We sell drone kits and parts by catalogue to schools, college labs and flying clubs, and they keep asking for a racing airframe that pupils can build on and repair.
Please design a bare frame for a 5-inch FPV racing quadcopter, without motors, electronics, camera or battery.

1. Volume: 400 frames a year.
2. Motors: four of size 2207, each with four M3 holes on a 16 mm circle and a pull of 16 N.
3. Propellers: up to 130 mm across, with blades up to 30 mm above the motor's mounting face. They must clear each other and the frame at full thrust.
4. Mass: 80 g with all hardware. The frame carries 280 g of boards, camera and battery.
5. Boards: speed and flight controllers on M3 holes, 20 x 20 mm, 15 mm high together with their spacers; a video transmitter on M2 holes, 20 x 20 mm, 4 mm high; a small receiver.
6. Camera: 14 mm square body, M2 screws in its sides, looking 45 degrees up. Antenna: round head of 17 to 18 mm on a thin coaxial lead. Both need protection in a tumble.
7. Battery: 200 g, about 75 x 40 mm, held by one strap 20 mm wide and up to 2 mm thick. In a crash it jerks the strap with 200 N. Its lead must not stray into the propellers.
8. Hard landing: 100 N up or down at any motor, with no lasting bend.
9. Repair: pupils replace a damaged motor support at the field with one hand tool, leaving the boards in place.
10. Damaged parts must not leave splinters or loose fibres.
11. Onlookers must be able to tell front from rear.
12. Without propellers it fits a case pocket of 185 x 185 x 85 mm.

We have a general workshop with lathes, presses, printers, mills, routers and sheet-metal tools, outside moulders, casters and finishers, and stockists for metals, laminates, plastics and hardware.

---

Two loads size this frame. Full thrust is 16 N at each motor, 64 N in all. A hard landing puts 100 N on one motor, six times as much, so the landing decides the structure. The battery's 200 N on its strap is a separate, local case.

**Where the motors go**

Propellers of 130 mm need more than 130 mm between centres. I put the motors 135 mm apart fore and aft and 140 mm across, which leaves 5 and 10 mm between discs. A square of 135 mm would be smaller, but the body then gets in the way. The rear corner of the antenna's mount, at R6.5, clears the blades by 2.1 mm with the wider spacing and by only 0.1 mm with the square. Each motor ends up 97.2 mm from the centre.

The simplest structure is one X cut from a single sheet. It loses on repair, because one bent arm means stripping every board. I use four separate arms, their roots clamped between a bottom plate and a mid plate.

The battery hangs underneath. On the roof, the fin and antenna mount leave only 35 mm between them, and the pack is 75 mm long.

**A metal arm that is light enough**

Carbon laminate is light and stiff, but it breaks into splinters, which the brief rules out. Aluminium bends instead. The arm is 5 mm thick with a shank 8.5 mm wide. A solid shank has a section of 42.5 mm²; triangular bays cut from below, with a 1 mm floor left on top, bring the first bay's section down to about 26 mm². The ribs between bays zigzag, which keeps the shank from twisting.

At that first bay the lever to the motor is 58 mm, so 100 N gives 5,770 N·mm. With a second moment of 60 mm⁴ and 2.8 mm to the lower edge, the stress is about 270 MPa. The side walls thin from 1.9 mm near the root to 1 mm further out, so the stress stays fairly even over the first four bays and falls after that. 6061-T6 yields at about 275 MPa, which leaves nothing for the pockets' corners. 7075-T6 yields at about 500 MPa, so arms and plates are of that. I estimate 440 MPa at the worst corner, still to be tested. The two bays nearest the clamp have R3 tips to soften the notch there.

The motor pad takes three of the motor's four screws. Their heads sit in pockets on the 1 mm floor, so the builder needs M3 x 4 screws.

**Holding an arm with two screws**

An M3 x 12 screw on the arm's own line, 27 mm from the centre, passes through bottom plate, arm and mid plate into a press nut. A lobe on the root reaches sideways under a standoff, whose M3 x 8 screw passes through it. The screws are 11.6 mm apart, so together they stop the arm from swinging.

For vertical loads the plates do the work. They reach at least 33.5 mm out along the arm, and the shorter prong of its root ends about 16 mm from the centre. A 100 N knock therefore presses on the inner end with up to about 100 x 64 / 17 = 380 N. A clamp screw at 1 N·m pulls with about 1 / (0.2 x 0.003) = 1,700 N. Over its 5 mm² that is 340 MPa, and the screws' titanium, grade 5, yields at about 830 MPa.

Between the roots lies a centre key, and each forked root fits round one of its corners with 0.05 mm of gap. The key is 4.7 mm thick against the arms' 5 mm. If it were the thicker, the plates would clamp the key and leave the arms loose. It is of 6061-T6, milled, and carries the threads for the four M3 x 25 stack screws, which stand 18.3 mm above the mid plate. That takes 15 mm of boards and a nut.

**Strap, bay and leads**

The strap rises through one window of the bottom plate, crosses a 4 mm bar and goes down through the other. The bar is 26.2 mm long and 2.5 mm thick. Taken as simply supported, 200 N over the strap's width gives 200/4 x (26.2 - 10) = 810 N·mm, or about 200 MPa. A relief under the key leaves 3.2 mm above the bar, enough for a 2 mm strap. The edges are chamfered so that they don't chafe it. Two rubber pads, 2.5 mm thick, keep the pack off screw heads that stand 1.65 mm proud.

Bought standoffs, 5 mm across and 25 mm long, carry the top plate. The transmitter hangs below it, with 6.7 mm between the plate and the stack screws' ends. Two slots take a cable tie for the receiver. Motor leads run along the arms, and the battery lead leaves at the rear between two soft guards. The metal conducts, so the boards need insulating spacers, which also lift the lower board over the press nuts and screw ends, which stand up to 2.5 mm high.

**The soft pieces**

Camera pod, fin, antenna mount and rear guards are of orange TPU, which gives in a tumble and grips without extra parts. Collars bored 4.75 mm hold on the 5 mm standoffs; a 13.6 mm seat holds the 14 mm camera. The fin stands 35 mm above the roof at the front and marks that end.

Printing would suit 400 sets a year and needs no tools. But the pod has upright collars and a lens axis at 45 degrees, so however it is laid, some stretched wall pulls across its layers. I have them moulded in small hand-loaded tools, four in all, with loose cores for the camera's seat and the antenna's cup. Moulding asks for even walls, so the fin's sole is recessed and the cup is cored out.

Arms and plates are routed from sheet. One machine cuts outline, pockets and chamfers, where a laser would give only the outline. The pads are die-cut.

**Building and repair**

The nuts are pressed into the mid plate first. The key, with its stack screws, goes underneath. The arms slide on one by one, each fixed by its standoff, and the bottom plate closes the clamp. Guards and pod push down over the standoffs; then come the top plate with the antenna mount, the fin, four top screws and the pads. Every screw gets medium threadlocker.

To change an arm, take off the battery and the motor, remove two screws from below and pull the arm outward; a rear arm pushes its soft guard slightly aside. The bottom plate is scalloped so that the hex key reaches the standoff screw. If the arm sticks, slacken its neighbours' screws.

**Check against the brief**

1. 400 a year: not shown yet. Routing and small moulds suit it, but the hours for 1,600 arms, 1,200 plates and 2,000 soft pieces have still to be worked out. Tooling is not costed.
2. Motors: met, with three screws each on the 16 mm circle. A pull of 16 N puts about 0.16 x 440 = 70 MPa on the arm's worst corner, which yields at about 500.
3. Propellers: met, with 5 mm between discs and about 2 mm to the antenna cup and the fin, the closest points. I expect full thrust to take about 0.3 mm of that. The cup leans outward, and a blade 35 mm up would clear it by only about 0.5 mm, so tall motors are out.
4. Mass: missed. Arms 32.7 g, plates 19.8, key 3.6, hardware 15.8, soft pieces 11.6 and pads 0.8 make about 84.3 g. The eighteen screws are of titanium and weigh about 9 g; steel ones would cost less but add about 7 g. The hard landing leaves little to cut from the arms, so the other 4.3 g must come out of the top plate and the soft pieces before the moulds are cut; how, has still to be worked out without baring the camera and antenna in a tumble. The model doesn't have this change yet: it still has the top plate and soft pieces at their full weight. With motors the craft flies at about 0.5 kg, so the 280 g payload at full thrust puts 64 x 0.28 / 0.5 = 36 N on the mid plate, little beside the landing load.
5. Boards: met, 18.3 mm of screw and 6.7 mm above it. The 15 mm of boards leave 3.3 mm for a nut, and the 4 mm transmitter leaves 2.7 mm for its spacers and screw heads. The receiver is tied to the top plate.
6. Camera and antenna: both fit, at 45 degrees; protection in a tumble is to be tested.
7. Battery: met for the strap bar at about 200 MPa, against a yield of about 500. The plate's pocketed ends, which carry the bar's load to the clamp screws, and the lead's guarding are to be tested.
8. Hard landing: to be tested. I expect the arm's corners to begin to yield at about 115 N, a thin margin. If an arm stays bent after 100 N, its bays need thicker side walls, which adds mass.
9. Repair: met, with two screws and one 2 mm hex key, provided that the builder's motor screws take the same key. Pocketing makes two hands of arm, so a club must stock both.
10. Splinters: met; the metal bends and the TPU tears.
11. Front and rear: met by the fin.
12. Case: met, at about 167 x 165 x 74 mm.

design.py (build123d, millimetres) builds the pieces and their assembly, and ends with product, the parts list, where each made piece names the folder of its shop programs. Its other words: bodies: what moves as one, the first standing still; joins: how the copies of a body hold; joints: a tree, each at 0 in the pose drawn; cables: drawn only; order: each copy with the way it comes from, and how far; show: about six seconds of the product at work; carries: the load of its use; yearly: how many are made in a year; spec: the ratings, loads, sizes and flows of such a product.

FILE: design.py
"""5-inch FPV racing quadcopter frame, as it is sold: without motors, boards, camera or battery. +x is forward."""
import math

from build123d import *


# ---- Layers, from the floor up
PAD_T = 2.5  # battery pad, which keeps the pack off the screws' heads
BOTTOM_T = 2.5
ARM_T = 5
MID_T = 2
STANDOFF_L = 25
TOP_T = 2
Z_BOTTOM = PAD_T
Z_ARM = Z_BOTTOM + BOTTOM_T
Z_MID = Z_ARM + ARM_T
Z_DECK = Z_MID + MID_T
Z_TOP = Z_DECK + STANDOFF_L
Z_ROOF = Z_TOP + TOP_T
EDGE = 0.3  # chamfer on milled edges and holes

ARM_FLOOR, PLATE_FLOOR = 1, 0.8  # what a pocket leaves; the motors take M3 x 4 screws
POCKET_R = 1.3

# ---- Hole patterns
MOTOR_X, MOTOR_Y = 67.5, 70
ARM_L = math.hypot(MOTOR_X, MOTOR_Y)
ARM_ANGLE = math.degrees(math.atan2(MOTOR_Y, MOTOR_X))
MOTOR_PCD, SHAFT_HOLE = 16, 6.2  # base of a 22xx motor, three of its four M3 holes
ARM_SCREW_R = 27  # on the arm's own line
NUT_X, NUT_Y = ARM_SCREW_R * MOTOR_X / ARM_L, ARM_SCREW_R * MOTOR_Y / ARM_L
KEY_SCREW_X = 14
POST_X, POST_Y = 26.5, 10.75
STACK = 20  # 20 x 20 pattern: M3 for the flight stack, M2 for the video transmitter
M3, M3_PITCH = 3, 0.5
TAP_DRILL = M3 - M3_PITCH
M3_CLOSE, M3_CLEAR, M2_CLEAR = 3.1, 3.2, 2.2
HEAD_ROOM = 6.2  # round an M3 button head

CORNERS = [(1, -1), (-1, -1), (-1, 1), (1, 1)]  # front right, rear right, rear left, front left
POSTS = [(sx * POST_X, sy * POST_Y) for sx, sy in CORNERS]
STACK_HOLES = [(sx * STACK / 2, sy * STACK / 2) for sx, sy in CORNERS]
KEY_HOLES = [(KEY_SCREW_X, 0), (-KEY_SCREW_X, 0)]
CLAMP_HOLES = [(sx * NUT_X, sy * NUT_Y) for sx, sy in CORNERS]
NUT_HOLES = CLAMP_HOLES + KEY_HOLES

# ---- Centre key, between the arms' roots: of aluminium, since it carries the stack screws' threads
KEY_T = ARM_T - 0.3  # thinner than any arm, so that the plates clamp the arms alone
Z_KEY = Z_MID - KEY_T
KEY_CORNER_R = 3.7
KEY_HALF = STACK / 2 + KEY_CORNER_R
KEY_NOSE, KEY_NOSE_R = 5.5, 3.5  # a pointed nose at each end, which stops two arms in a crash
KEY_WINDOW, KEY_WINDOW_Y = (8, 9, 2), 8.1  # length, width, corner radius; the bridge between the two roofs the strap
KEY_SIDE_WINDOW, KEY_SIDE_X = (5.6, 13.6, 2), 8.2
KEY_WEB = 1.8  # left above the relief in its underside, where the strap and the key's screw heads lie
KEY_RELIEF = [(20, 7, 2), (7, 7, 2), (7, KEY_WINDOW_Y + KEY_WINDOW[1] / 2, 2)]

# ---- Arm: u along it from the frame's centre, v toward the horn. Outlines are corners (u, v, radius)
SHANK_W = 8.5
LOBE_R = 6.5  # of root and plates, round the arm's screw
POST_LOBE_R = 4.2
ROOT_GAP, TINE_L, SHOULDER_X = 0.05, 3.6, 9  # the fork round the key
MOTOR_PAD = [(-14.5, -SHANK_W / 2, 9), (-7.2, -10.7, 4), (0.5, -9.6, 15), (11.7, -11, 4.4), (8.3, -0.5, 9), (13.2, 13.9, 2.4), (-11, SHANK_W / 2, 16)]  # u from the motor
MOTOR_POCKETS = [  # between the rim, three ribs and the shaft's collar; they take the motor screws' heads
    [(-14, -3, POCKET_R), (-6.9, -9.6, 3), (-0.5, -8.7, POCKET_R), (-0.5, -4, POCKET_R), (-4, -3, 2.5), (-4, 3, 2.5), (-0.5, 4, POCKET_R), (-0.5, 7.3, POCKET_R), (-5.1, 5.5, POCKET_R)],
    [(0.5, -4, POCKET_R), (0.5, -8.6, POCKET_R), (10.3, -9.8, 3.4), (7.6, -0.5, POCKET_R), (4, -0.5, POCKET_R), (3, -3, 2.5)],
    [(0.5, 4, POCKET_R), (3, 3, 2.5), (4, 0.5, POCKET_R), (7.6, 0.5, POCKET_R), (11.6, 12.2, 1.4), (0.5, 7.7, POCKET_R)]]
ROOT_POCKETS = [  # the first takes the standoff screw's head
    [(14.4, 10.9, POCKET_R), (14.4, 6.7, POCKET_R), (19.2, 2.1, POCKET_R), (24, 2.1, POCKET_R), (28.4, 4.5, POCKET_R), (30, 16.25, 3.15)],
    [(19.1, 0.7, POCKET_R), (17.9, -5.5, POCKET_R), (27, -5.5, POCKET_R), (23.6, -1.5, 2), (23.6, 0.7, POCKET_R)]]
# Triangular bays along the shank leave a zigzag rib, which keeps it from twisting. Its side walls thicken toward the root
BAY_START, BAY_PITCH, BAY_L = 39.5, 8.4, 14
BAY_WALLS = [1.9, 1.6, 1.3, 1, 1, 1]
ROOT_BAYS, ROOT_BAY_TIP_R = 2, 3  # the bays next to the clamp have blunt tips, so that they don't notch the side walls

# ---- Plates: corners (x, y, radius) of the left half or of the front left quarter
FLANK = NUT_Y - NUT_X + LOBE_R * math.sqrt(2)  # where the 45 degree flanks would cross x = 0
MID_END, MID_WAIST = 31, 16
MID_QUARTER = [(MID_END, 12.3, 4.5), (20, 20 + FLANK, LOBE_R), (MID_WAIST - FLANK, MID_WAIST, 12)]
MID_WINDOW = [(8.6, 4.5, 6), (5, 10.3, 3)]
LEAD_WINDOW = [(28.5, 6.5, 1.5), (23.5, 6.5, 2), (19.5, 2.5, 2)]  # at both ends
MID_POCKET = [(11, 3.7, POCKET_R), (18.8, 3.7, 3), (23.4, 8.3, 3), (23.4, 13.8, 2.5), (28.4, 13.8, POCKET_R), (23.6, 21.6, POCKET_R), (21.5, 15.6, 3), (17, 15.2, 3), (12.9, 11.3, 3), (12.9, 7.6, 2), (11, 6.6, POCKET_R)]
WAIST_POCKET = [(7, 11.6, 2), (9, 12.9, 2), (10.9, 12.9, 2), (15.4, 17.6, 2), (14.6, 22.6, POCKET_R), (6.6, 14.7, 13)]  # its front half
BOTTOM_END, BOTTOM_LOBE_X, BOTTOM_WAIST = 25, 25.8, 18
BOTTOM_QUARTER = [(BOTTOM_END, 7.4, 2), (21.7, POST_Y, 3.3), (BOTTOM_LOBE_X, 14.8, 2),  # a scallop for the standoff's screw
                  (BOTTOM_LOBE_X, BOTTOM_LOBE_X + FLANK, LOBE_R), (BOTTOM_WAIST - FLANK, BOTTOM_WAIST, 6)]
# A 20 mm battery strap goes up through one window, over the bar and down through the other. The stack screws' heads locate the plate by the windows' corners
STRAP_BAR, STRAP_WINDOW = 4, STACK / 2 + HEAD_ROOM / 2
BOTTOM_WINDOW = [(STRAP_WINDOW, STRAP_BAR / 2, 2), (STRAP_WINDOW, STRAP_WINDOW, HEAD_ROOM / 2)]  # the front half of the left one
BOTTOM_POCKET = [(23.8, 6.9, POCKET_R), (20.2, 10.5, 3), (24.5, 14.9, POCKET_R), (24.5, 17.5, POCKET_R), (15.3, 14.5, POCKET_R)]
BOTTOM_WAIST_POCKET = [(13.5, 14.3, POCKET_R), (15.2, 17.5, 2), (14.6, 22.6, POCKET_R), (8.7, 16.9, 7)]  # its front half
TOP_W, TOP_WAIST = 30, 22
TOP_REAR = -30.5
TOP_FRONT_R, TOP_REAR_R = 6, 5.5  # the corners are eased to clear 130 mm propellers by 2, the rear ones inside the antenna mount's shoe
TOP_HALF = [(29.8, 3, 6), (34, 8.5, 2), (31, TOP_W / 2, TOP_FRONT_R), (8, TOP_W / 2, 12), (0.5, TOP_WAIST / 2, 6), (-4.5, TOP_WAIST / 2, 6), (-11.5, TOP_W / 2, 8),
            (TOP_REAR, TOP_W / 2, TOP_REAR_R), (TOP_REAR, 6.5, 1), (-24.7, 6.5, 2)]
TOP_WINDOW = [(27, 6.8, 2), (23, 7.6, 2), (22.5, 11.8, 1.5), (15.3, 10, 2)]  # under the fin
TOP_POCKET = [(14, 7.7, POCKET_R), (7.7, 7.7, 2), (7.7, 13, POCKET_R), (1, 9.7, 7), (-6.5, 9.7, 2), (-8.5, 7.7, 2), (-12.4, 7.7, 2), (-12.4, 13.7, POCKET_R), (-23.4, 13.7, POCKET_R)]
TIE_SLOT_X, TIE_SLOT_Y, TIE_SLOT_L, TIE_SLOT_W = -10.5, 3.2, 8.5, 1.8
PAD, PAD_X = (7, 20, 2), 17.5  # length, width, corner radius; one before the strap and one behind it

# ---- Bought hardware
STANDOFF_D, STANDOFF_EDGE = 5, 0.15  # a small chamfer leaves the ends their bearing face
KNURL_STARTS, KNURL_PITCH, KNURL_DEPTH = 10, 2, 0.2  # diamonds round it, their length, the grooves' depth
KNURL_FLOOR, KNURL_ANGLE = 0.2, 90  # a groove, in a section along the axis
THREAD_MOUTH, TAP_DEPTH, DRILL_DEPTH = 3.2, 8, 10
DRILL_TIP = DRILL_DEPTH + TAP_DRILL / 2 / math.tan(math.radians(59))
NUT_D, NUT_H, NUT_CHAMFER = 6.5, 2.2, 0.6
NUT_SEAT_D, NUT_SHANK_L = 4.2, 1.8
NUT_SHANK_D = 4.28  # the shank's serrations, 4.6 over their crests and 400 HV or more, cut into the plate; it is drawn plain
HEAD_D, HEAD_H, HEAD_RIM, HEAD_FLAT, SOCKET_AF, SOCKET_DEPTH = 5.7, 1.65, 0.25, 2.4, 2, 1.1  # ISO 7380 M3
CLAMP_SCREW_L, KEY_SCREW_L, STANDOFF_SCREW_L, STACK_SCREW_L, TOP_SCREW_L = 12, 6, 8, 25, 10

# ---- Orange pieces, moulded in TPU 95A
COLLAR_D, COLLAR_EDGE = 8.2, 0.5
COLLAR_BORE, LEAD_IN = STANDOFF_D - 0.25, 0.4  # grips the knurl
SEAT_T = 2.5  # under a top screw's head

# Camera pod: x from the front standoffs, z from the mid plate
POD_COLLAR_H = 5.2
CAMERA_TILT = 45
LENS_X, LENS_Z = 12.8, 21.5
LENS_D, HOOD_D, HOOD_ROOT_D, HOOD_L = 12, 15.8, 17.4, 11
LIP_OUTER_R, LIP_INNER_R = 1, 0.6
CAMERA_W, CAMERA_GRIP, CAMERA_R = 14, 0.4, 1.5  # the seat stretches over a 14 mm nano camera
SEAT_START, SEAT_END, SLEEVE_WALL = 9, 17, 1.3  # behind the mouth; the seat is closed all round
CAMERA_SCREW_AT = 11.5  # behind the mouth: an M2 x 5 goes through each cheek into the camera's side
WEB_REAR, WEB_FRONT, WEB_BLEND = 1.2, 4, 2
POST_ROOM = 0.5  # between a bare standoff and the cheek
# Skirt, across the lens axis: (depth behind the mouth, half width, half height, fullness)
SKIRT_ROWS = [(4, 7.4, 7.5, 2), (8.5, 8.8, 9.5, 2.5), (13, 10.3, 9.7, 3.1), (17.5, 12.2, 9.4, 4), (22, 13.8, 9.1, 5), (27, 14.3, 9, 5)]

# Fin: z from the top plate
FIN_WALL, FIN_BACK, FIN_TIP_R = 2.1, 1.6, 0.8
FOOT_T, FOOT_EDGE = 3, 1.2
SOLE_RECESS, FIN_RECESS = 1.2, [(27, 6.8, 2), (23, 7.6, 2), (22.5, 10, 1.5), (14.5, 7.6, 2)]  # in the sole, to keep the walls even
# Middle line of the left wall: (z, rear x, rear y, front x, front y). Its toe and the foot's corner are drawn in to clear 130 mm propellers by 2
FIN_ROWS = [(0, 14.2, 9.4, 29, 13.8), (3, 14.2, 9.4, 27.7, 14.5), (6, 14.2, 9, 25.6, 14.5), (10, 14, 8.3, 22.9, 13.1), (15, 13.3, 7.3, 20.3, 10.9),
            (20, 12.6, 6, 18.2, 8.5), (25, 11.8, 4.4, 16.3, 6.1), (30, 11, 2.5, 14.7, 3.5), (34.8, 10.4, 0.5, 13.4, 0.9)]
FIN_BACK_TOP = (33.5, 10.6, 1)  # z, x, half width
FIN_FOOT = [(29, 2.8, 6), (34.6, 8.4, 1.5), (31.2, 10.8, 2), (31.2, 15, 2), (12.3, 10.3, 2)]
RIB_ROOT, RIB_TIP, RIB_EDGE = 1.3, 1, 0.4
RIB_ROWS = [(FOOT_T - 1, 14.2, 23.4), (15, 13.3, 18.6), (25, 11.8, 15.7), (33, 10.7, 13.6)]  # z, rear x, front x

# Antenna mount: z from the upper face of the top plate
CUP_TILT = 45
CUP_X, CUP_Z = -40.5, 8.4
CUP_D = 20.2  # slimmed to clear 130 mm propellers by 2, up to 30 above the arms
CUP_L, CUP_RIM_R, CUP_END_R, CUP_BLEND = 22.5, 0.7, 5, 2.5
CUP_BORE, CUP_DEPTH = 17.5, 6  # for a round antenna head of 17 to 18 mm
BEAD_D, BEAD_RAMP, BEAD_L = 16.6, 0.9, 1  # a bead inside the mouth stretches over the head and keeps it
HOLLOW_W, HOLLOW_DEPTH, HOLLOW_FLOOR = 12, 17, 1.6  # cored out between two ledges, on which the head rests
COAX_D = 6  # the way down for its lead
SHOE_T, LIP_T = 2.8, 1.6  # above and below the plate
SHOE_FRONT, SHOE_REAR, SHOE_W = -22.6, -31.8, 32.4
SHOE_FRONT_R, SHOE_REAR_R, SHOE_EDGE_R = 2.2, 6.5, 2  # the rear corners are eased to clear 130 mm propellers by 2
SHOE_MOUTH, SHOE_PLAY = -24, 0.1  # the side walls end here, and clear the plate

# Rear guard: x from the standoff, z from the mid plate
GUARD_LIFT, GUARD_COLLAR_H = 1.4, 6.2
GUARD_T, GUARD_EDGE_R, GUARD_TOE_IN = 2, 0.4, 7
GUARD_TOP = GUARD_LIFT + GUARD_COLLAR_H
GUARD_HEEL, GUARD_FRONT = -3, POST_X - MID_END - 0.4  # the heel stands on the plate
GUARD_EAR = [(GUARD_HEEL, GUARD_TOP - 0.1, 0.6), (-9.4, GUARD_TOP - 0.1, 5), (-14.3, 0, 12), (-13.6, -9.6, 4), (GUARD_FRONT, -7.5, 3), (GUARD_FRONT, 0, 0.2), (GUARD_HEEL, 0, 0.6)]

UP = (Align.CENTER, Align.CENTER, Align.MIN)
LENS = Plane((LENS_X, 0, LENS_Z), x_dir=(0, 1, 0), z_dir=Vector(1, 0, 0).rotate(Axis.Y, -CAMERA_TILT))
CUP = Plane((CUP_X, 0, CUP_Z), x_dir=(0, 1, 0), z_dir=Vector(0, 0, 1).rotate(Axis.Y, -CUP_TILT))


def both_sides(half):
    """A whole outline from the corners of its left half."""
    return half + [(x, -y, r) for x, y, r in reversed(half) if y]


def four_ways(quarter):
    """A whole outline from the corners of its front left quarter."""
    return both_sides(fore_and_aft(quarter))


def fore_and_aft(half):
    """A whole outline from the corners of its front half."""
    return half + [(-x, y, r) for x, y, r in reversed(half)]


def rounded(corners):
    """A polygon with each corner (x, y, radius) rounded."""
    with BuildSketch(mode=Mode.PRIVATE) as outline:
        with BuildLine():
            FilletPolyline([(x, y) for x, y, _ in corners], radius=[r for _, _, r in corners], close=True)
        make_face()
    face = outline.face()
    return face if face.normal_at().Z > 0 else -face


def all_round(corners):
    """A rounded polygon and its mirror images, left and right, fore and aft."""
    images = {frozenset(image): image for sx, sy in CORNERS for image in [[(sx * x, sy * y, r) for x, y, r in corners]]}
    return Sketch([rounded(image) for image in images.values()])


def oval(half_w, half_h, fullness):
    """A face between an ellipse (fullness 2) and a rectangle."""
    turns = [math.radians(a) for a in range(90, 450, 15)]
    radii = [(abs(math.cos(t)) ** fullness + abs(math.sin(t)) ** fullness) ** (-1 / fullness) for t in turns]
    points = [Vector(half_w * r * math.cos(t), half_h * r * math.sin(t)) for t, r in zip(turns, radii)]
    return Face(Wire([Edge.make_spline(points, periodic=True, parameters=list(range(len(points) + 1)))]))


def lengthwise(plane):
    """The sketch plane for a revolve about this plane's normal."""
    return Plane(plane.origin, x_dir=plane.x_dir, z_dir=-plane.y_dir)


def on_arm(x, y):
    """The frame's point (x, y), as (u, v) on the front right arm."""
    point = Vector(x, y).rotate(Axis.Z, ARM_ANGLE)
    return point.X, point.Y


def from_motor(corners):
    """Corners about the motor's axis, on the arm."""
    return [(ARM_L + u, v, r) for u, v, r in corners]


def bay(k, wall):
    """The shank's k-th triangle; they point left and right in turn."""
    u, v = BAY_START + k * BAY_PITCH, (SHANK_W / 2 - wall) * (-1) ** k
    tip_r = ROOT_BAY_TIP_R if k < ROOT_BAYS else POCKET_R
    return [(u - BAY_L / 2, -v, POCKET_R), (u + BAY_L / 2, -v, POCKET_R), (u, v, tip_r)]


def make_arm():
    post_u, post_v = on_arm(POST_X, -POST_Y)
    lobe_u, lobe_v, fork = post_u + POST_LOBE_R, post_v + POST_LOBE_R, KEY_HALF + ROOT_GAP
    post_lobe = [(lobe_u + 3.5, SHANK_W / 2, 6), (lobe_u - 0.8, 6.4, 1.6), (lobe_u + 0.8, lobe_v + 2, POST_LOBE_R)]
    tines = [(*on_arm(fork + TINE_L, TINE_L - KEY_NOSE), 0.8), (*on_arm(fork, -KEY_NOSE), 2), (*on_arm(fork, -fork), KEY_CORNER_R + ROOT_GAP), (*on_arm(SHOULDER_X, -fork), 0.6)]
    shoulder = [(17.8, -LOBE_R, 1.5), (ARM_SCREW_R + 2, -LOBE_R, LOBE_R), (ARM_SCREW_R + 6, -SHANK_W / 2, 4)]
    with BuildPart() as arm:
        extrude(rounded(from_motor(MOTOR_PAD) + post_lobe + tines + shoulder), ARM_T)
        with Locations((ARM_L, 0)):
            Hole(SHAFT_HOLE / 2)
            with PolarLocations(MOTOR_PCD / 2, 3, start_angle=-135, angular_range=270):
                Hole(M3_CLEAR / 2)
        with Locations((ARM_SCREW_R, 0), (post_u, post_v)):
            Hole(M3_CLOSE / 2)
        chamfer(arm.faces().filter_by(Axis.Z).edges(), EDGE)
        # Pockets in the underside
        bays = [bay(k, wall) for k, wall in enumerate(BAY_WALLS)]
        for pocket in ROOT_POCKETS + bays + [from_motor(corners) for corners in MOTOR_POCKETS]:
            extrude(rounded(pocket), ARM_T - ARM_FLOOR, mode=Mode.SUBTRACT)
    return arm.part


def make_mirrored_arm():
    with BuildPart() as arm:
        add(make_arm())
        mirror(about=Plane.XZ, mode=Mode.REPLACE)
    return arm.part


def make_centre_key():
    front = [(KEY_HALF + KEY_NOSE, 0, KEY_NOSE_R), (KEY_HALF, KEY_NOSE, 2), (KEY_HALF, KEY_HALF, KEY_CORNER_R)]
    with BuildPart() as key:
        extrude(rounded(four_ways(front)), KEY_T)
        with BuildSketch():
            with Locations((0, KEY_WINDOW_Y), (0, -KEY_WINDOW_Y)):
                RectangleRounded(*KEY_WINDOW)
            with Locations((KEY_SIDE_X, 0), (-KEY_SIDE_X, 0)):
                RectangleRounded(*KEY_SIDE_WINDOW)
        extrude(amount=KEY_T, mode=Mode.SUBTRACT)
        with Locations(KEY_HOLES):
            Hole(M3_CLOSE / 2)
        chamfer(key.faces().sort_by(Axis.Z)[-1].edges() + key.faces().sort_by(Axis.Z)[0].outer_wire().edges(), EDGE)
        extrude(rounded(four_ways(KEY_RELIEF)), KEY_T - KEY_WEB, mode=Mode.SUBTRACT)
        with Locations([Pos(x, y) * Rot(X=180) for x, y in STACK_HOLES]):
            CounterSinkHole(M3 / 2, M3 / 2 + EDGE, counter_sink_angle=90)  # tapped M3 for the stack screws
    return key.part


def make_bottom_plate():
    with BuildPart() as plate:
        extrude(rounded(four_ways(BOTTOM_QUARTER)), BOTTOM_T)
        extrude(all_round(fore_and_aft(BOTTOM_WINDOW)), BOTTOM_T, mode=Mode.SUBTRACT)
        with Locations(CLAMP_HOLES):
            Hole(M3_CLEAR / 2)
        chamfer(plate.faces().filter_by(Axis.Z).edges(), EDGE)  # on both faces, so that no edge chafes the strap
        # Pockets in the upper face
        for pocket in (both_sides(BOTTOM_POCKET), fore_and_aft(BOTTOM_WAIST_POCKET)):
            extrude(Pos(Z=PLATE_FLOOR) * all_round(pocket), BOTTOM_T, mode=Mode.SUBTRACT)
    return plate.part


def make_mid_plate():
    with BuildPart() as plate:
        extrude(rounded(four_ways(MID_QUARTER)), MID_T)
        extrude(rounded(four_ways(MID_WINDOW)), MID_T, mode=Mode.SUBTRACT)
        extrude(all_round(both_sides(LEAD_WINDOW)), MID_T, mode=Mode.SUBTRACT)
        with Locations([(x, y, MID_T) for x, y in NUT_HOLES]):
            Hole(NUT_SEAT_D / 2)
        chamfer(plate.faces().sort_by(Axis.Z)[-1].edges(), EDGE)
        # The screws' lead-ins lie below, which leaves the standoffs their bearing face
        with Locations([Pos(x, y) * Rot(X=180) for x, y in POSTS + STACK_HOLES]):
            CounterSinkHole(M3_CLEAR / 2, M3_CLEAR / 2 + EDGE, counter_sink_angle=90)
        # Pockets in the underside
        for pocket in (MID_POCKET, fore_and_aft(WAIST_POCKET)):
            extrude(all_round(pocket), MID_T - PLATE_FLOOR, mode=Mode.SUBTRACT)
    return plate.part


def make_top_plate():
    with BuildPart() as plate:
        extrude(rounded(both_sides(TOP_HALF)), TOP_T)
        extrude(rounded(both_sides(TOP_WINDOW)), TOP_T, mode=Mode.SUBTRACT)
        with Locations(POSTS):
            Hole(M3_CLEAR / 2)
        chamfer(plate.faces().sort_by(Axis.Z)[-1].edges() + plate.faces().sort_by(Axis.Z)[0].outer_wire().edges(), EDGE)
        with BuildSketch():
            with Locations((TIE_SLOT_X, TIE_SLOT_Y), (TIE_SLOT_X, -TIE_SLOT_Y)):
                SlotOverall(TIE_SLOT_L, TIE_SLOT_W)
        extrude(amount=TOP_T, mode=Mode.SUBTRACT)
        with Locations(STACK_HOLES):
            Hole(M2_CLEAR / 2)
        # Pocket in the underside
        extrude(rounded(both_sides(TOP_POCKET)), TOP_T - PLATE_FLOOR, mode=Mode.SUBTRACT)
    return plate.part


def make_battery_pad():
    with BuildPart() as pad:
        with BuildSketch():
            RectangleRounded(*PAD)
        extrude(amount=PAD_T)
    return pad.part


def make_standoff():
    outer = STANDOFF_D / 2
    core = outer - KNURL_DEPTH
    with BuildPart() as tooth:
        for r in (core - 0.15, outer + 0.05):
            groove = KNURL_FLOOR + 2 * (r - core) * math.tan(math.radians(KNURL_ANGLE / 2))
            share = min(1 - groove / KNURL_PITCH, 0.98)
            long, wide = share * KNURL_PITCH / 2, share * math.pi * r / KNURL_STARTS
            with BuildSketch(Plane.YZ.offset(r)):
                Polygon((wide, 0), (0, long), (-wide, 0), (0, -long), align=None)
        loft(ruled=True)
        Cylinder(outer, 2 * KNURL_PITCH, rotation=(0, 0, 180), mode=Mode.INTERSECT)
    with BuildPart() as post:
        Cylinder(core, STANDOFF_L, align=UP)
        # Diamond knurl: every other row of teeth is turned by half a tooth
        rows = range(round(2 * STANDOFF_L / KNURL_PITCH) + 1)
        with Locations([Pos(Z=row * KNURL_PITCH / 2) * Rot(Z=(row % 2 + 2 * k + 1) * 180 / KNURL_STARTS) for row in rows for k in range(KNURL_STARTS)]):
            add(tooth.part)
        # Both ends are faced, chamfered and tapped M3
        with BuildSketch(Plane.XZ):
            Polygon((0, -KNURL_PITCH), (outer + EDGE, -KNURL_PITCH), (outer + EDGE, EDGE + STANDOFF_EDGE), (outer - STANDOFF_EDGE, 0), (THREAD_MOUTH / 2, 0), (M3 / 2, (THREAD_MOUTH - M3) / 2),
                    (M3 / 2, TAP_DEPTH), (TAP_DRILL / 2, TAP_DEPTH), (TAP_DRILL / 2, DRILL_DEPTH), (0, DRILL_TIP), align=None)
            mirror(about=Plane.XZ.offset(-STANDOFF_L / 2))
        revolve(axis=Axis.Z, mode=Mode.SUBTRACT)
    return post.part


def collar(height):
    """A collar before its bore."""
    with BuildPart(mode=Mode.PRIVATE) as ring:
        Cylinder(COLLAR_D / 2, height, align=UP)
        fillet(ring.edges().filter_by(GeomType.CIRCLE), COLLAR_EDGE)
    return ring.part


def collar_bore(height):
    """The bore for a standoff, with a lead-in below."""
    r = COLLAR_BORE / 2
    with BuildPart(mode=Mode.PRIVATE) as bore:
        with BuildSketch(Plane.XZ):
            Polygon((0, 0), (r + LEAD_IN, 0), (r, LEAD_IN), (r, height), (0, height), align=None)
        revolve(axis=Axis.Z)
    return bore.part


def camera_seat(wall):
    """The seat's section, grown by this wall."""
    half = (CAMERA_W - CAMERA_GRIP) / 2 + wall
    return rounded(four_ways([(half, half, CAMERA_R + wall)]))


def make_camera_pod():
    lens_axis = Axis(LENS.origin, LENS.z_dir)
    with BuildPart() as pod:
        # Skirt round the camera, blended into the web between the standoffs
        skirt = loft([LENS.offset(-depth) * oval(*size) for depth, *size in SKIRT_ROWS])
        with Locations(((WEB_REAR + WEB_FRONT) / 2, 0)):
            Box(WEB_FRONT - WEB_REAR, 3 * STANDOFF_L, 3 * STANDOFF_L)
        fillet(pod.faces().filter_by(Axis.X).sort_by(Axis.X)[-1].inner_wires()[0].edges(), WEB_BLEND)
        # The web ends at the standoffs' middles; the skirt runs on into the lower collars
        Box(2 * STANDOFF_L, 2 * POST_Y, STANDOFF_L, align=UP, mode=Mode.INTERSECT)
        for side in (1, -1):
            add(skirt & Pos(0, side * 2 * POST_Y) * Box(2 * STANDOFF_L, 2 * POST_Y, STANDOFF_L, align=UP, mode=Mode.PRIVATE))
        # Lens hood with a round lip
        with BuildSketch(lengthwise(LENS)) as hood:
            Polygon((0, 0), (0, -HOOD_L), (HOOD_ROOT_D / 2, -HOOD_L), (HOOD_D / 2, 0), align=None)
            fillet(hood.vertices().group_by(Axis.Y)[-1].sort_by(Axis.X)[-1], LIP_OUTER_R)
        revolve(axis=lens_axis)
        split(bisect_by=Plane.YZ.offset(WEB_REAR))
        # The standoffs lie bare between the collars
        with BuildSketch(Plane.XY.offset(POD_COLLAR_H)):
            with Locations([(0, side * (POST_Y + STANDOFF_D / 2)) for side in (1, -1)]):
                SlotCenterToCenter(STANDOFF_D, STANDOFF_D + 2 * POST_ROOM, rotation=90)
        extrude(amount=STANDOFF_L - 2 * POD_COLLAR_H, mode=Mode.SUBTRACT)
        with Locations([(0, y, z) for y in (POST_Y, -POST_Y) for z in (0, STANDOFF_L - POD_COLLAR_H)]):
            add(collar(POD_COLLAR_H))
        # A sleeve behind the web gives the seat its roof and whole cheeks
        with BuildPart():
            extrude(LENS * camera_seat(SLEEVE_WALL), -SEAT_END)
            split(bisect_by=Plane.YZ.offset((WEB_REAR + WEB_FRONT) / 2), keep=Keep.BOTTOM)
        # The lens passes the bore, the seat grips the camera's body, and its two screws lock it
        with BuildSketch(LENS):
            Circle(LENS_D / 2)
        extrude(amount=-SEAT_END, mode=Mode.SUBTRACT)
        extrude(LENS.offset(-SEAT_START) * camera_seat(0), -STANDOFF_L, mode=Mode.SUBTRACT)
        fillet(pod.faces().filter_by(LENS).sort_by(lens_axis)[-1].inner_wires()[0].edges(), LIP_INNER_R)
        with Locations(Plane(LENS.offset(-CAMERA_SCREW_AT).origin, z_dir=(0, 1, 0))):
            Cylinder(M2_CLEAR / 2, 2 * POST_Y, mode=Mode.SUBTRACT)
        with Locations((0, POST_Y), (0, -POST_Y)):
            add(collar_bore(STANDOFF_L), mode=Mode.SUBTRACT)
    return pod.part


def make_fin():
    with BuildPart() as fin:
        # Two walls that lean together
        for z, rear_x, rear_y, front_x, front_y in FIN_ROWS:
            with BuildSketch(Plane.XY.offset(z)):
                SlotCenterPoint(((rear_x + front_x) / 2, (rear_y + front_y) / 2), (front_x, front_y), FIN_WALL)
        loft()
        fillet(fin.faces().sort_by(Axis.Z)[-1].edges(), FIN_TIP_R)
        mirror(about=Plane.XZ)
        # Closed back
        for z, x, half, *_ in FIN_ROWS[:-1] + [FIN_BACK_TOP]:
            with BuildSketch(Plane.XY.offset(z)):
                with Locations((x, 0)):
                    Rectangle(FIN_BACK, 2 * half)
        loft()
        # Centre rib with a round edge
        for z, rear_x, front_x in RIB_ROWS:
            with BuildSketch(Plane.XY.offset(z)) as rib:
                Polygon((rear_x, -RIB_ROOT / 2), (front_x, -RIB_TIP / 2), (front_x, RIB_TIP / 2), (rear_x, RIB_ROOT / 2), align=None)
                fillet(rib.vertices().group_by(Axis.X)[-1], RIB_EDGE)
        loft()
        # Foot with a straight heel, two toes and the screws' seats
        with BuildPart() as foot:
            extrude(rounded(both_sides(FIN_FOOT)), FOOT_T)
            fillet(foot.faces().sort_by(Axis.Z)[-1].edges(), FOOT_EDGE)
        extrude(rounded(both_sides(FIN_RECESS)), SOLE_RECESS, mode=Mode.SUBTRACT)
        with Locations([(POST_X, y, SEAT_T) for y in (POST_Y, -POST_Y)]):
            Hole(M3_CLEAR / 2)
            Cylinder(HEAD_ROOM / 2, STANDOFF_L, align=UP, mode=Mode.SUBTRACT)
    return fin.part


def make_antenna_mount():
    cup_axis, floor = Axis(CUP.origin, CUP.z_dir), -TOP_T - LIP_T
    screws = [(-POST_X, POST_Y), (-POST_X, -POST_Y)]
    with BuildPart() as mount:
        # Shoe over the plate's end
        extrude(Pos(Z=SHOE_T) * rounded(both_sides([(SHOE_FRONT, SHOE_W / 2, SHOE_FRONT_R), (SHOE_REAR, SHOE_W / 2, SHOE_REAR_R)])), -CUP_D)
        shoe = fillet(mount.faces().sort_by(Axis.Z)[-1].edges(), SHOE_EDGE_R)
        # Slanted cup, blended into it
        with BuildSketch(lengthwise(CUP)) as barrel:
            Rectangle(CUP_D / 2, CUP_L, align=(Align.MIN, Align.MAX))
            fillet(barrel.vertices().group_by(Axis.Y)[0].sort_by(Axis.X)[-1], CUP_END_R)
            fillet(barrel.vertices().group_by(Axis.Y)[-1].sort_by(Axis.X)[-1], CUP_RIM_R)
        cup = revolve(axis=cup_axis)
        fillet(new_edges(shoe, cup, combined=mount.part), CUP_BLEND)
        split(bisect_by=Plane.XY.offset(floor))
        with Locations((SHOE_FRONT, 0, 0)):
            Box(SHOE_W, SHOE_W, CUP_D, align=(Align.MIN, Align.CENTER, Align.MAX), mode=Mode.SUBTRACT)
        # Pocket for the plate, open at the sides of its mouth
        side = TOP_W / 2 + SHOE_PLAY
        pocket = [(0, SHOE_W, LEAD_IN), (SHOE_MOUTH, SHOE_W, LEAD_IN), (SHOE_MOUTH, side, LEAD_IN), (TOP_REAR - SHOE_PLAY, side, TOP_REAR_R)]
        extrude(rounded(both_sides(pocket)), -TOP_T, mode=Mode.SUBTRACT)
        # Seat for the antenna's head, and the way down for its lead
        with BuildSketch(lengthwise(CUP)):
            bore, bead = CUP_BORE / 2, BEAD_D / 2
            Polygon((0, 0), (0, -CUP_DEPTH - bore), (bore, -CUP_DEPTH), (bore, -2 * BEAD_RAMP - BEAD_L), (bead, -BEAD_RAMP - BEAD_L), (bead, -BEAD_RAMP), (bore, 0), align=None)
        revolve(axis=cup_axis, mode=Mode.SUBTRACT)
        with BuildPart(mode=Mode.SUBTRACT):
            with BuildSketch(CUP.offset(-CUP_DEPTH)):
                Circle(bore)
            extrude(amount=CUP_DEPTH - HOLLOW_DEPTH)
            with Locations((CUP_X, 0, HOLLOW_FLOOR)):
                Box(2 * CUP_L, HOLLOW_W, CUP_L, align=UP, mode=Mode.INTERSECT)
        with Locations((TOP_REAR, 0, floor)):
            Cylinder(COAX_D / 2, HOLLOW_FLOOR - floor, align=UP, mode=Mode.SUBTRACT)
        # The screws bear above the plate, and the standoffs pass through the lip below it
        with Locations([(x, y, SEAT_T) for x, y in screws]):
            Hole(M3_CLEAR / 2)
            Cylinder(HEAD_ROOM / 2, CUP_D, align=UP, mode=Mode.SUBTRACT)
        with Locations([(x, y, floor) for x, y in screws]):
            Cylinder(STANDOFF_D / 2 + SHOE_PLAY, LIP_T, align=UP, mode=Mode.SUBTRACT)
    return mount.part


def make_rear_guard():
    with BuildPart() as guard:
        # The ear hangs behind the mid plate, beside the battery lead
        extrude(Plane.XZ * rounded(GUARD_EAR), GUARD_T / 2, both=True)
        fillet(guard.faces().filter_by(Axis.Y).edges(), GUARD_EDGE_R)
        with Locations((0, 0, GUARD_LIFT)):
            add(collar(GUARD_COLLAR_H))
            add(collar_bore(GUARD_COLLAR_H), mode=Mode.SUBTRACT)
    return guard.part


def make_press_nut():
    with BuildPart() as nut:
        Cylinder(NUT_D / 2, NUT_H, align=UP)
        chamfer(nut.edges().sort_by(Axis.Z)[-1], NUT_CHAMFER)
        with Locations((0, 0, -NUT_SHANK_L)):
            Cylinder(NUT_SHANK_D / 2, NUT_SHANK_L, align=UP)
        Hole(M3 / 2)
    return nut.part


def button_screw(length):
    with BuildPart() as screw:
        with BuildSketch(Plane.XZ):
            with BuildLine():
                dome = RadiusArc((HEAD_D / 2, HEAD_RIM), (HEAD_FLAT / 2, HEAD_H), -HEAD_D / 2)
                Polyline(dome @ 1, (0, HEAD_H), (0, -length), (M3 / 2 - EDGE, -length), (M3 / 2, EDGE - length), (M3 / 2, 0), (HEAD_D / 2, 0), dome @ 0)
            make_face()
        revolve(axis=Axis.Z)
        with BuildSketch(Plane.XY.offset(HEAD_H)):
            RegularPolygon(SOCKET_AF / 2, 6, major_radius=False)
        extrude(amount=-SOCKET_DEPTH, mode=Mode.SUBTRACT)
    return screw.part


def make_clamp_screw():
    return button_screw(CLAMP_SCREW_L)


def make_key_screw():
    return button_screw(KEY_SCREW_L)


def make_standoff_screw():
    return button_screw(STANDOFF_SCREW_L)


def make_stack_screw():
    return button_screw(STACK_SCREW_L)


def make_top_screw():
    return button_screw(TOP_SCREW_L)


if __name__ == "__main__":
    arm, mirrored_arm, standoff, guard, pad, nut = make_arm(), make_mirrored_arm(), make_standoff(), make_rear_guard(), make_battery_pad(), make_press_nut()
    clamp_screw, key_screw, standoff_screw, stack_screw, top_screw = make_clamp_screw(), make_key_screw(), make_standoff_screw(), make_stack_screw(), make_top_screw()
    over = Rot(180, 0, 0)
    assembly = Compound(children=[
        *[Pos(0, 0, Z_ARM) * Rot(0, 0, turn - ARM_ANGLE) * arm for turn in (0, 180)],  # Arm
        *[Pos(0, 0, Z_ARM) * Rot(0, 0, turn + ARM_ANGLE) * mirrored_arm for turn in (180, 0)],  # Mirrored arm
        Pos(0, 0, Z_KEY) * make_centre_key(),  # Centre key-1
        Pos(0, 0, Z_BOTTOM) * make_bottom_plate(),  # Bottom plate-1
        Pos(0, 0, Z_MID) * make_mid_plate(),  # Mid plate-1
        Pos(0, 0, Z_TOP) * make_top_plate(),  # Top plate-1
        *[Pos(x, 0, 0) * pad for x in (PAD_X, -PAD_X)],  # Battery pad
        *[Pos(x, y, Z_DECK) * standoff for x, y in POSTS],  # Standoff
        Pos(POST_X, 0, Z_DECK) * make_camera_pod(),  # Camera pod-1
        Pos(0, 0, Z_ROOF) * make_fin(),  # Fin-1
        Pos(0, 0, Z_ROOF) * make_antenna_mount(),  # Antenna mount-1
        *[Pos(-POST_X, side * POST_Y, Z_DECK) * Rot(0, 0, side * GUARD_TOE_IN) * guard for side in (-1, 1)],  # Rear guard
        *[Pos(x, y, Z_DECK) * nut for x, y in NUT_HOLES],  # Press nut
        *[Pos(x, y, Z_BOTTOM) * over * clamp_screw for x, y in CLAMP_HOLES],  # Clamp screw
        *[Pos(x, y, Z_MID - KEY_WEB) * over * key_screw for x, y in KEY_HOLES],  # Key screw
        *[Pos(x, y, Z_MID - ARM_FLOOR) * over * standoff_screw for x, y in POSTS],  # Standoff screw
        *[Pos(x, y, Z_KEY) * over * stack_screw for x, y in STACK_HOLES],  # Stack screw
        *[Pos(x, y, Z_ROOF + SEAT_T) * top_screw for x, y in POSTS],  # Top screw
    ])

PLATE = {"material": "aluminium 7075-T6", "finish": "#3f434a anodised"}
ORANGE = {"material": "TPU", "finish": "#ffa524 plastic"}
ANODISED = {"material": "aluminium 6061-T6", "finish": "black anodised"}
BLACK = "blackened steel"
TITANIUM = {"material": "titanium grade 5", "finish": "#8b8d90 anodised"}  # steel screws would add 7 g
FOUR, SIX = range(1, 5), range(1, 7)
ARMS = ["front right", "rear right", "rear left", "front left"]
ARM_COPIES = ["Arm-1", "Mirrored arm-1", "Arm-2", "Mirrored arm-2"]
MOTORS = [[sx * MOTOR_X, sy * MOTOR_Y, Z_MID] for sx, sy in CORNERS]
OUTWARD = [[sx * MOTOR_X / ARM_L, sy * MOTOR_Y / ARM_L, 0] for sx, sy in CORNERS]
BELOW, ABOVE = [0, 0, -1], [0, 0, 1]
UNSCREWED = 360 * (CLAMP_SCREW_L + 1) / M3_PITCH
ARM_PULL = 25
THRUST = 16  # newtons, of a 2207 motor on six cells
KNOCK, PACK_JOLT = 100, 200  # newtons: on a motor in a hard landing, and of the battery on its strap in a crash
PAYLOAD_KG, TAKE_OFF_KG = 0.28, 0.5  # boards, camera and battery; all that flies


def m3(x, y, z0, z1):
    return {"male": False, "d": M3, "pitch": M3_PITCH, "from": [x, y, z0], "to": [x, y, z1]}


def arm_joints(k, arm):
    """Nothing on the frame is driven, and nothing moves in flight. A broken arm is changed by hand: its two screws come out, and it pulls off the key."""
    # The arm is clamped without play; if it sticks, the next arms' screws are slackened too
    screw = {"type": "screw", "on": "frame", "axis": BELOW, "pitch": M3_PITCH, "range": [0, UNSCREWED], "comes_out": True, "lifted": True}
    return [
        {"name": f"{arm} clamp screw", "moves": f"{arm} clamp screw", "at": [*CLAMP_HOLES[k], Z_BOTTOM], **screw},
        {"name": f"{arm} standoff screw", "moves": f"{arm} standoff screw", "at": [*POSTS[k], Z_MID - ARM_FLOOR], **screw},
        {"name": f"{arm} arm", "type": "slide", "on": "frame", "moves": f"{arm} arm", "at": [*CLAMP_HOLES[k], Z_ARM + ARM_T / 2], "axis": OUTWARD[k],
         "range": [0, ARM_PULL], "comes_out": True, "lifted": True, "after": {f"{arm} clamp screw": UNSCREWED, f"{arm} standoff screw": UNSCREWED}},
    ]


def arm_steps(k):
    """An arm slides onto the key's corner, and is made fast with its standoff before the next one comes."""
    return [{"put": [ARM_COPIES[k - 1]], "from": OUTWARD[k - 1], "travel": 30},
            {"put": [f"Standoff-{k}"], "from": ABOVE, "travel": 25},
            {"put": [f"Standoff screw-{k}"], "from": BELOW, "travel": 20}]


def arm_change(*arms):
    screws = [f"{arm} {screw} screw" for arm in arms for screw in ("clamp", "standoff")]
    slides = [f"{arm} arm" for arm in arms]
    return [{"move": dict.fromkeys(joints, to), "seconds": 0.8} for joints, to in ((screws, UNSCREWED), (slides, ARM_PULL), (slides, 0), (screws, 0))]


product = {
    "name": "5-inch FPV racing quadcopter frame",
    "yearly": 400,
    "pieces": {
        "Arm": {"folder": "arm", **PLATE},
        "Mirrored arm": {"folder": "mirrored_arm", **PLATE},
        "Centre key": {"folder": "centre_key", **ANODISED, "threads": [m3(x, y, KEY_T, 0) for x, y in STACK_HOLES]},
        "Bottom plate": {"folder": "bottom_plate", **PLATE},
        "Mid plate": {"folder": "mid_plate", **PLATE},
        "Top plate": {"folder": "top_plate", **PLATE},
        "Standoff": {"bought": f"knurled aluminium standoff M3 x {STANDOFF_L}, female-female, outside {STANDOFF_D}", **ANODISED, "grams": 0.9,
                     "threads": [m3(0, 0, 0, TAP_DEPTH), m3(0, 0, STANDOFF_L, STANDOFF_L - TAP_DEPTH)]},
        "Camera pod": {"folder": "camera_pod", **ORANGE},
        "Fin": {"folder": "fin", **ORANGE},
        "Antenna mount": {"folder": "antenna_mount", **ORANGE},
        "Rear guard": {"folder": "rear_guard", **ORANGE},
        "Battery pad": {"folder": "battery_pad", "material": "rubber", "finish": "black rubber"},
        "Press nut": {"bought": "broaching press nut M3, case-hardened steel, serrated shank for a 4.2 hole", "material": "steel", "finish": BLACK, "grams": 0.5, "threads": [m3(0, 0, NUT_H, -NUT_SHANK_L)]},
        # Every screw takes medium threadlocker, which is no piece here. Clamp screws 1 N m, key, standoff and stack screws 0.6, top screws snug on the TPU
        "Clamp screw": {"bought": f"ISO7380 M3x{CLAMP_SCREW_L}", **TITANIUM, "grams": 0.49},
        "Key screw": {"bought": f"ISO7380 M3x{KEY_SCREW_L}", **TITANIUM, "grams": 0.3},
        "Standoff screw": {"bought": f"ISO7380 M3x{STANDOFF_SCREW_L}", **TITANIUM, "grams": 0.36},
        "Stack screw": {"bought": f"ISO7380 M3x{STACK_SCREW_L}", **TITANIUM, "grams": 0.89},
        "Top screw": {"bought": f"ISO7380 M3x{TOP_SCREW_L}", **TITANIUM, "grams": 0.42},
    },
    "bodies": {
        "frame": ["Mid plate-1"],
        **{f"{arm} arm": [copy] for arm, copy in zip(ARMS, ARM_COPIES)},
        **{f"{arm} {piece.lower()}": [f"{piece}-{k + 1}"] for k, arm in enumerate(ARMS) for piece in ("Clamp screw", "Standoff screw")},
    },
    "joins": [
        *[[f"Press nut-{k}", "Mid plate-1", "press"] for k in SIX],
        ["Camera pod-1", "Standoff-1", "press"], ["Camera pod-1", "Standoff-4", "press"],
        ["Rear guard-1", "Standoff-2", "press"], ["Rear guard-2", "Standoff-3", "press"],
        ["Battery pad-1", "Bottom plate-1", "glue"], ["Battery pad-2", "Bottom plate-1", "glue"],
    ],
    "joints": [joint for k, arm in enumerate(ARMS) for joint in arm_joints(k, arm)],
    # The kit has no electrics: the builder brings motors, boards, leads and battery.
    "cables": [],
    "order": [
        {"put": ["Mid plate-1"]},
        {"put": [f"Press nut-{k}" for k in SIX], "from": ABOVE, "travel": 10},
        {"group": "key", "steps": [{"put": ["Centre key-1"]}, {"put": [f"Stack screw-{k}" for k in FOUR], "from": BELOW, "travel": 30}]},
        {"put": ["@key"], "from": BELOW, "travel": 30},
        {"put": ["Key screw-1", "Key screw-2"], "from": BELOW, "travel": 20},
        *[step for k in FOUR for step in arm_steps(k)],
        {"put": ["Bottom plate-1"], "from": BELOW, "travel": 15},
        {"put": [f"Clamp screw-{k}" for k in FOUR], "from": BELOW, "travel": 20},
        {"put": ["Rear guard-1", "Rear guard-2"], "from": ABOVE, "travel": 40},
        {"put": ["Camera pod-1"], "from": ABOVE, "travel": 30},
        {"group": "roof", "steps": [{"put": ["Top plate-1"]}, {"put": ["Antenna mount-1"], "from": [-1, 0, 0], "travel": 20}]},
        {"put": ["@roof"], "from": ABOVE, "travel": 15},
        {"put": ["Fin-1"], "from": ABOVE, "travel": 15},
        {"put": [f"Top screw-{k}" for k in FOUR], "from": ABOVE, "travel": 50},
        {"put": ["Battery pad-1", "Battery pad-2"], "from": BELOW, "travel": 10},
    ],
    "show": arm_change("front right", "rear left") + arm_change("front left", "rear right"),
    "carries": [{"on": ["Mid plate-1"], "newtons": round(len(ARMS) * THRUST * PAYLOAD_KG / TAKE_OFF_KG)}],  # the payload at full thrust
    "spec": {
        "grams": 80,
        "size": [165, 165, 75],
        "mates": [["Arm-1", f"PCD {MOTOR_PCD}"], ["Centre key-1", f"holes {STACK}"], ["Top plate-1", f"holes {STACK}"]],
        "loads": [*[{"on": copy, "newtons": THRUST, "way": ABOVE, "at": at} for copy, at in zip(ARM_COPIES, MOTORS)],
                  {"on": ARM_COPIES[0], "newtons": KNOCK, "way": ABOVE, "at": MOTORS[0]},
                  {"on": "Bottom plate-1", "newtons": PACK_JOLT, "way": BELOW, "at": [0, 0, Z_ARM]}],
    },
}
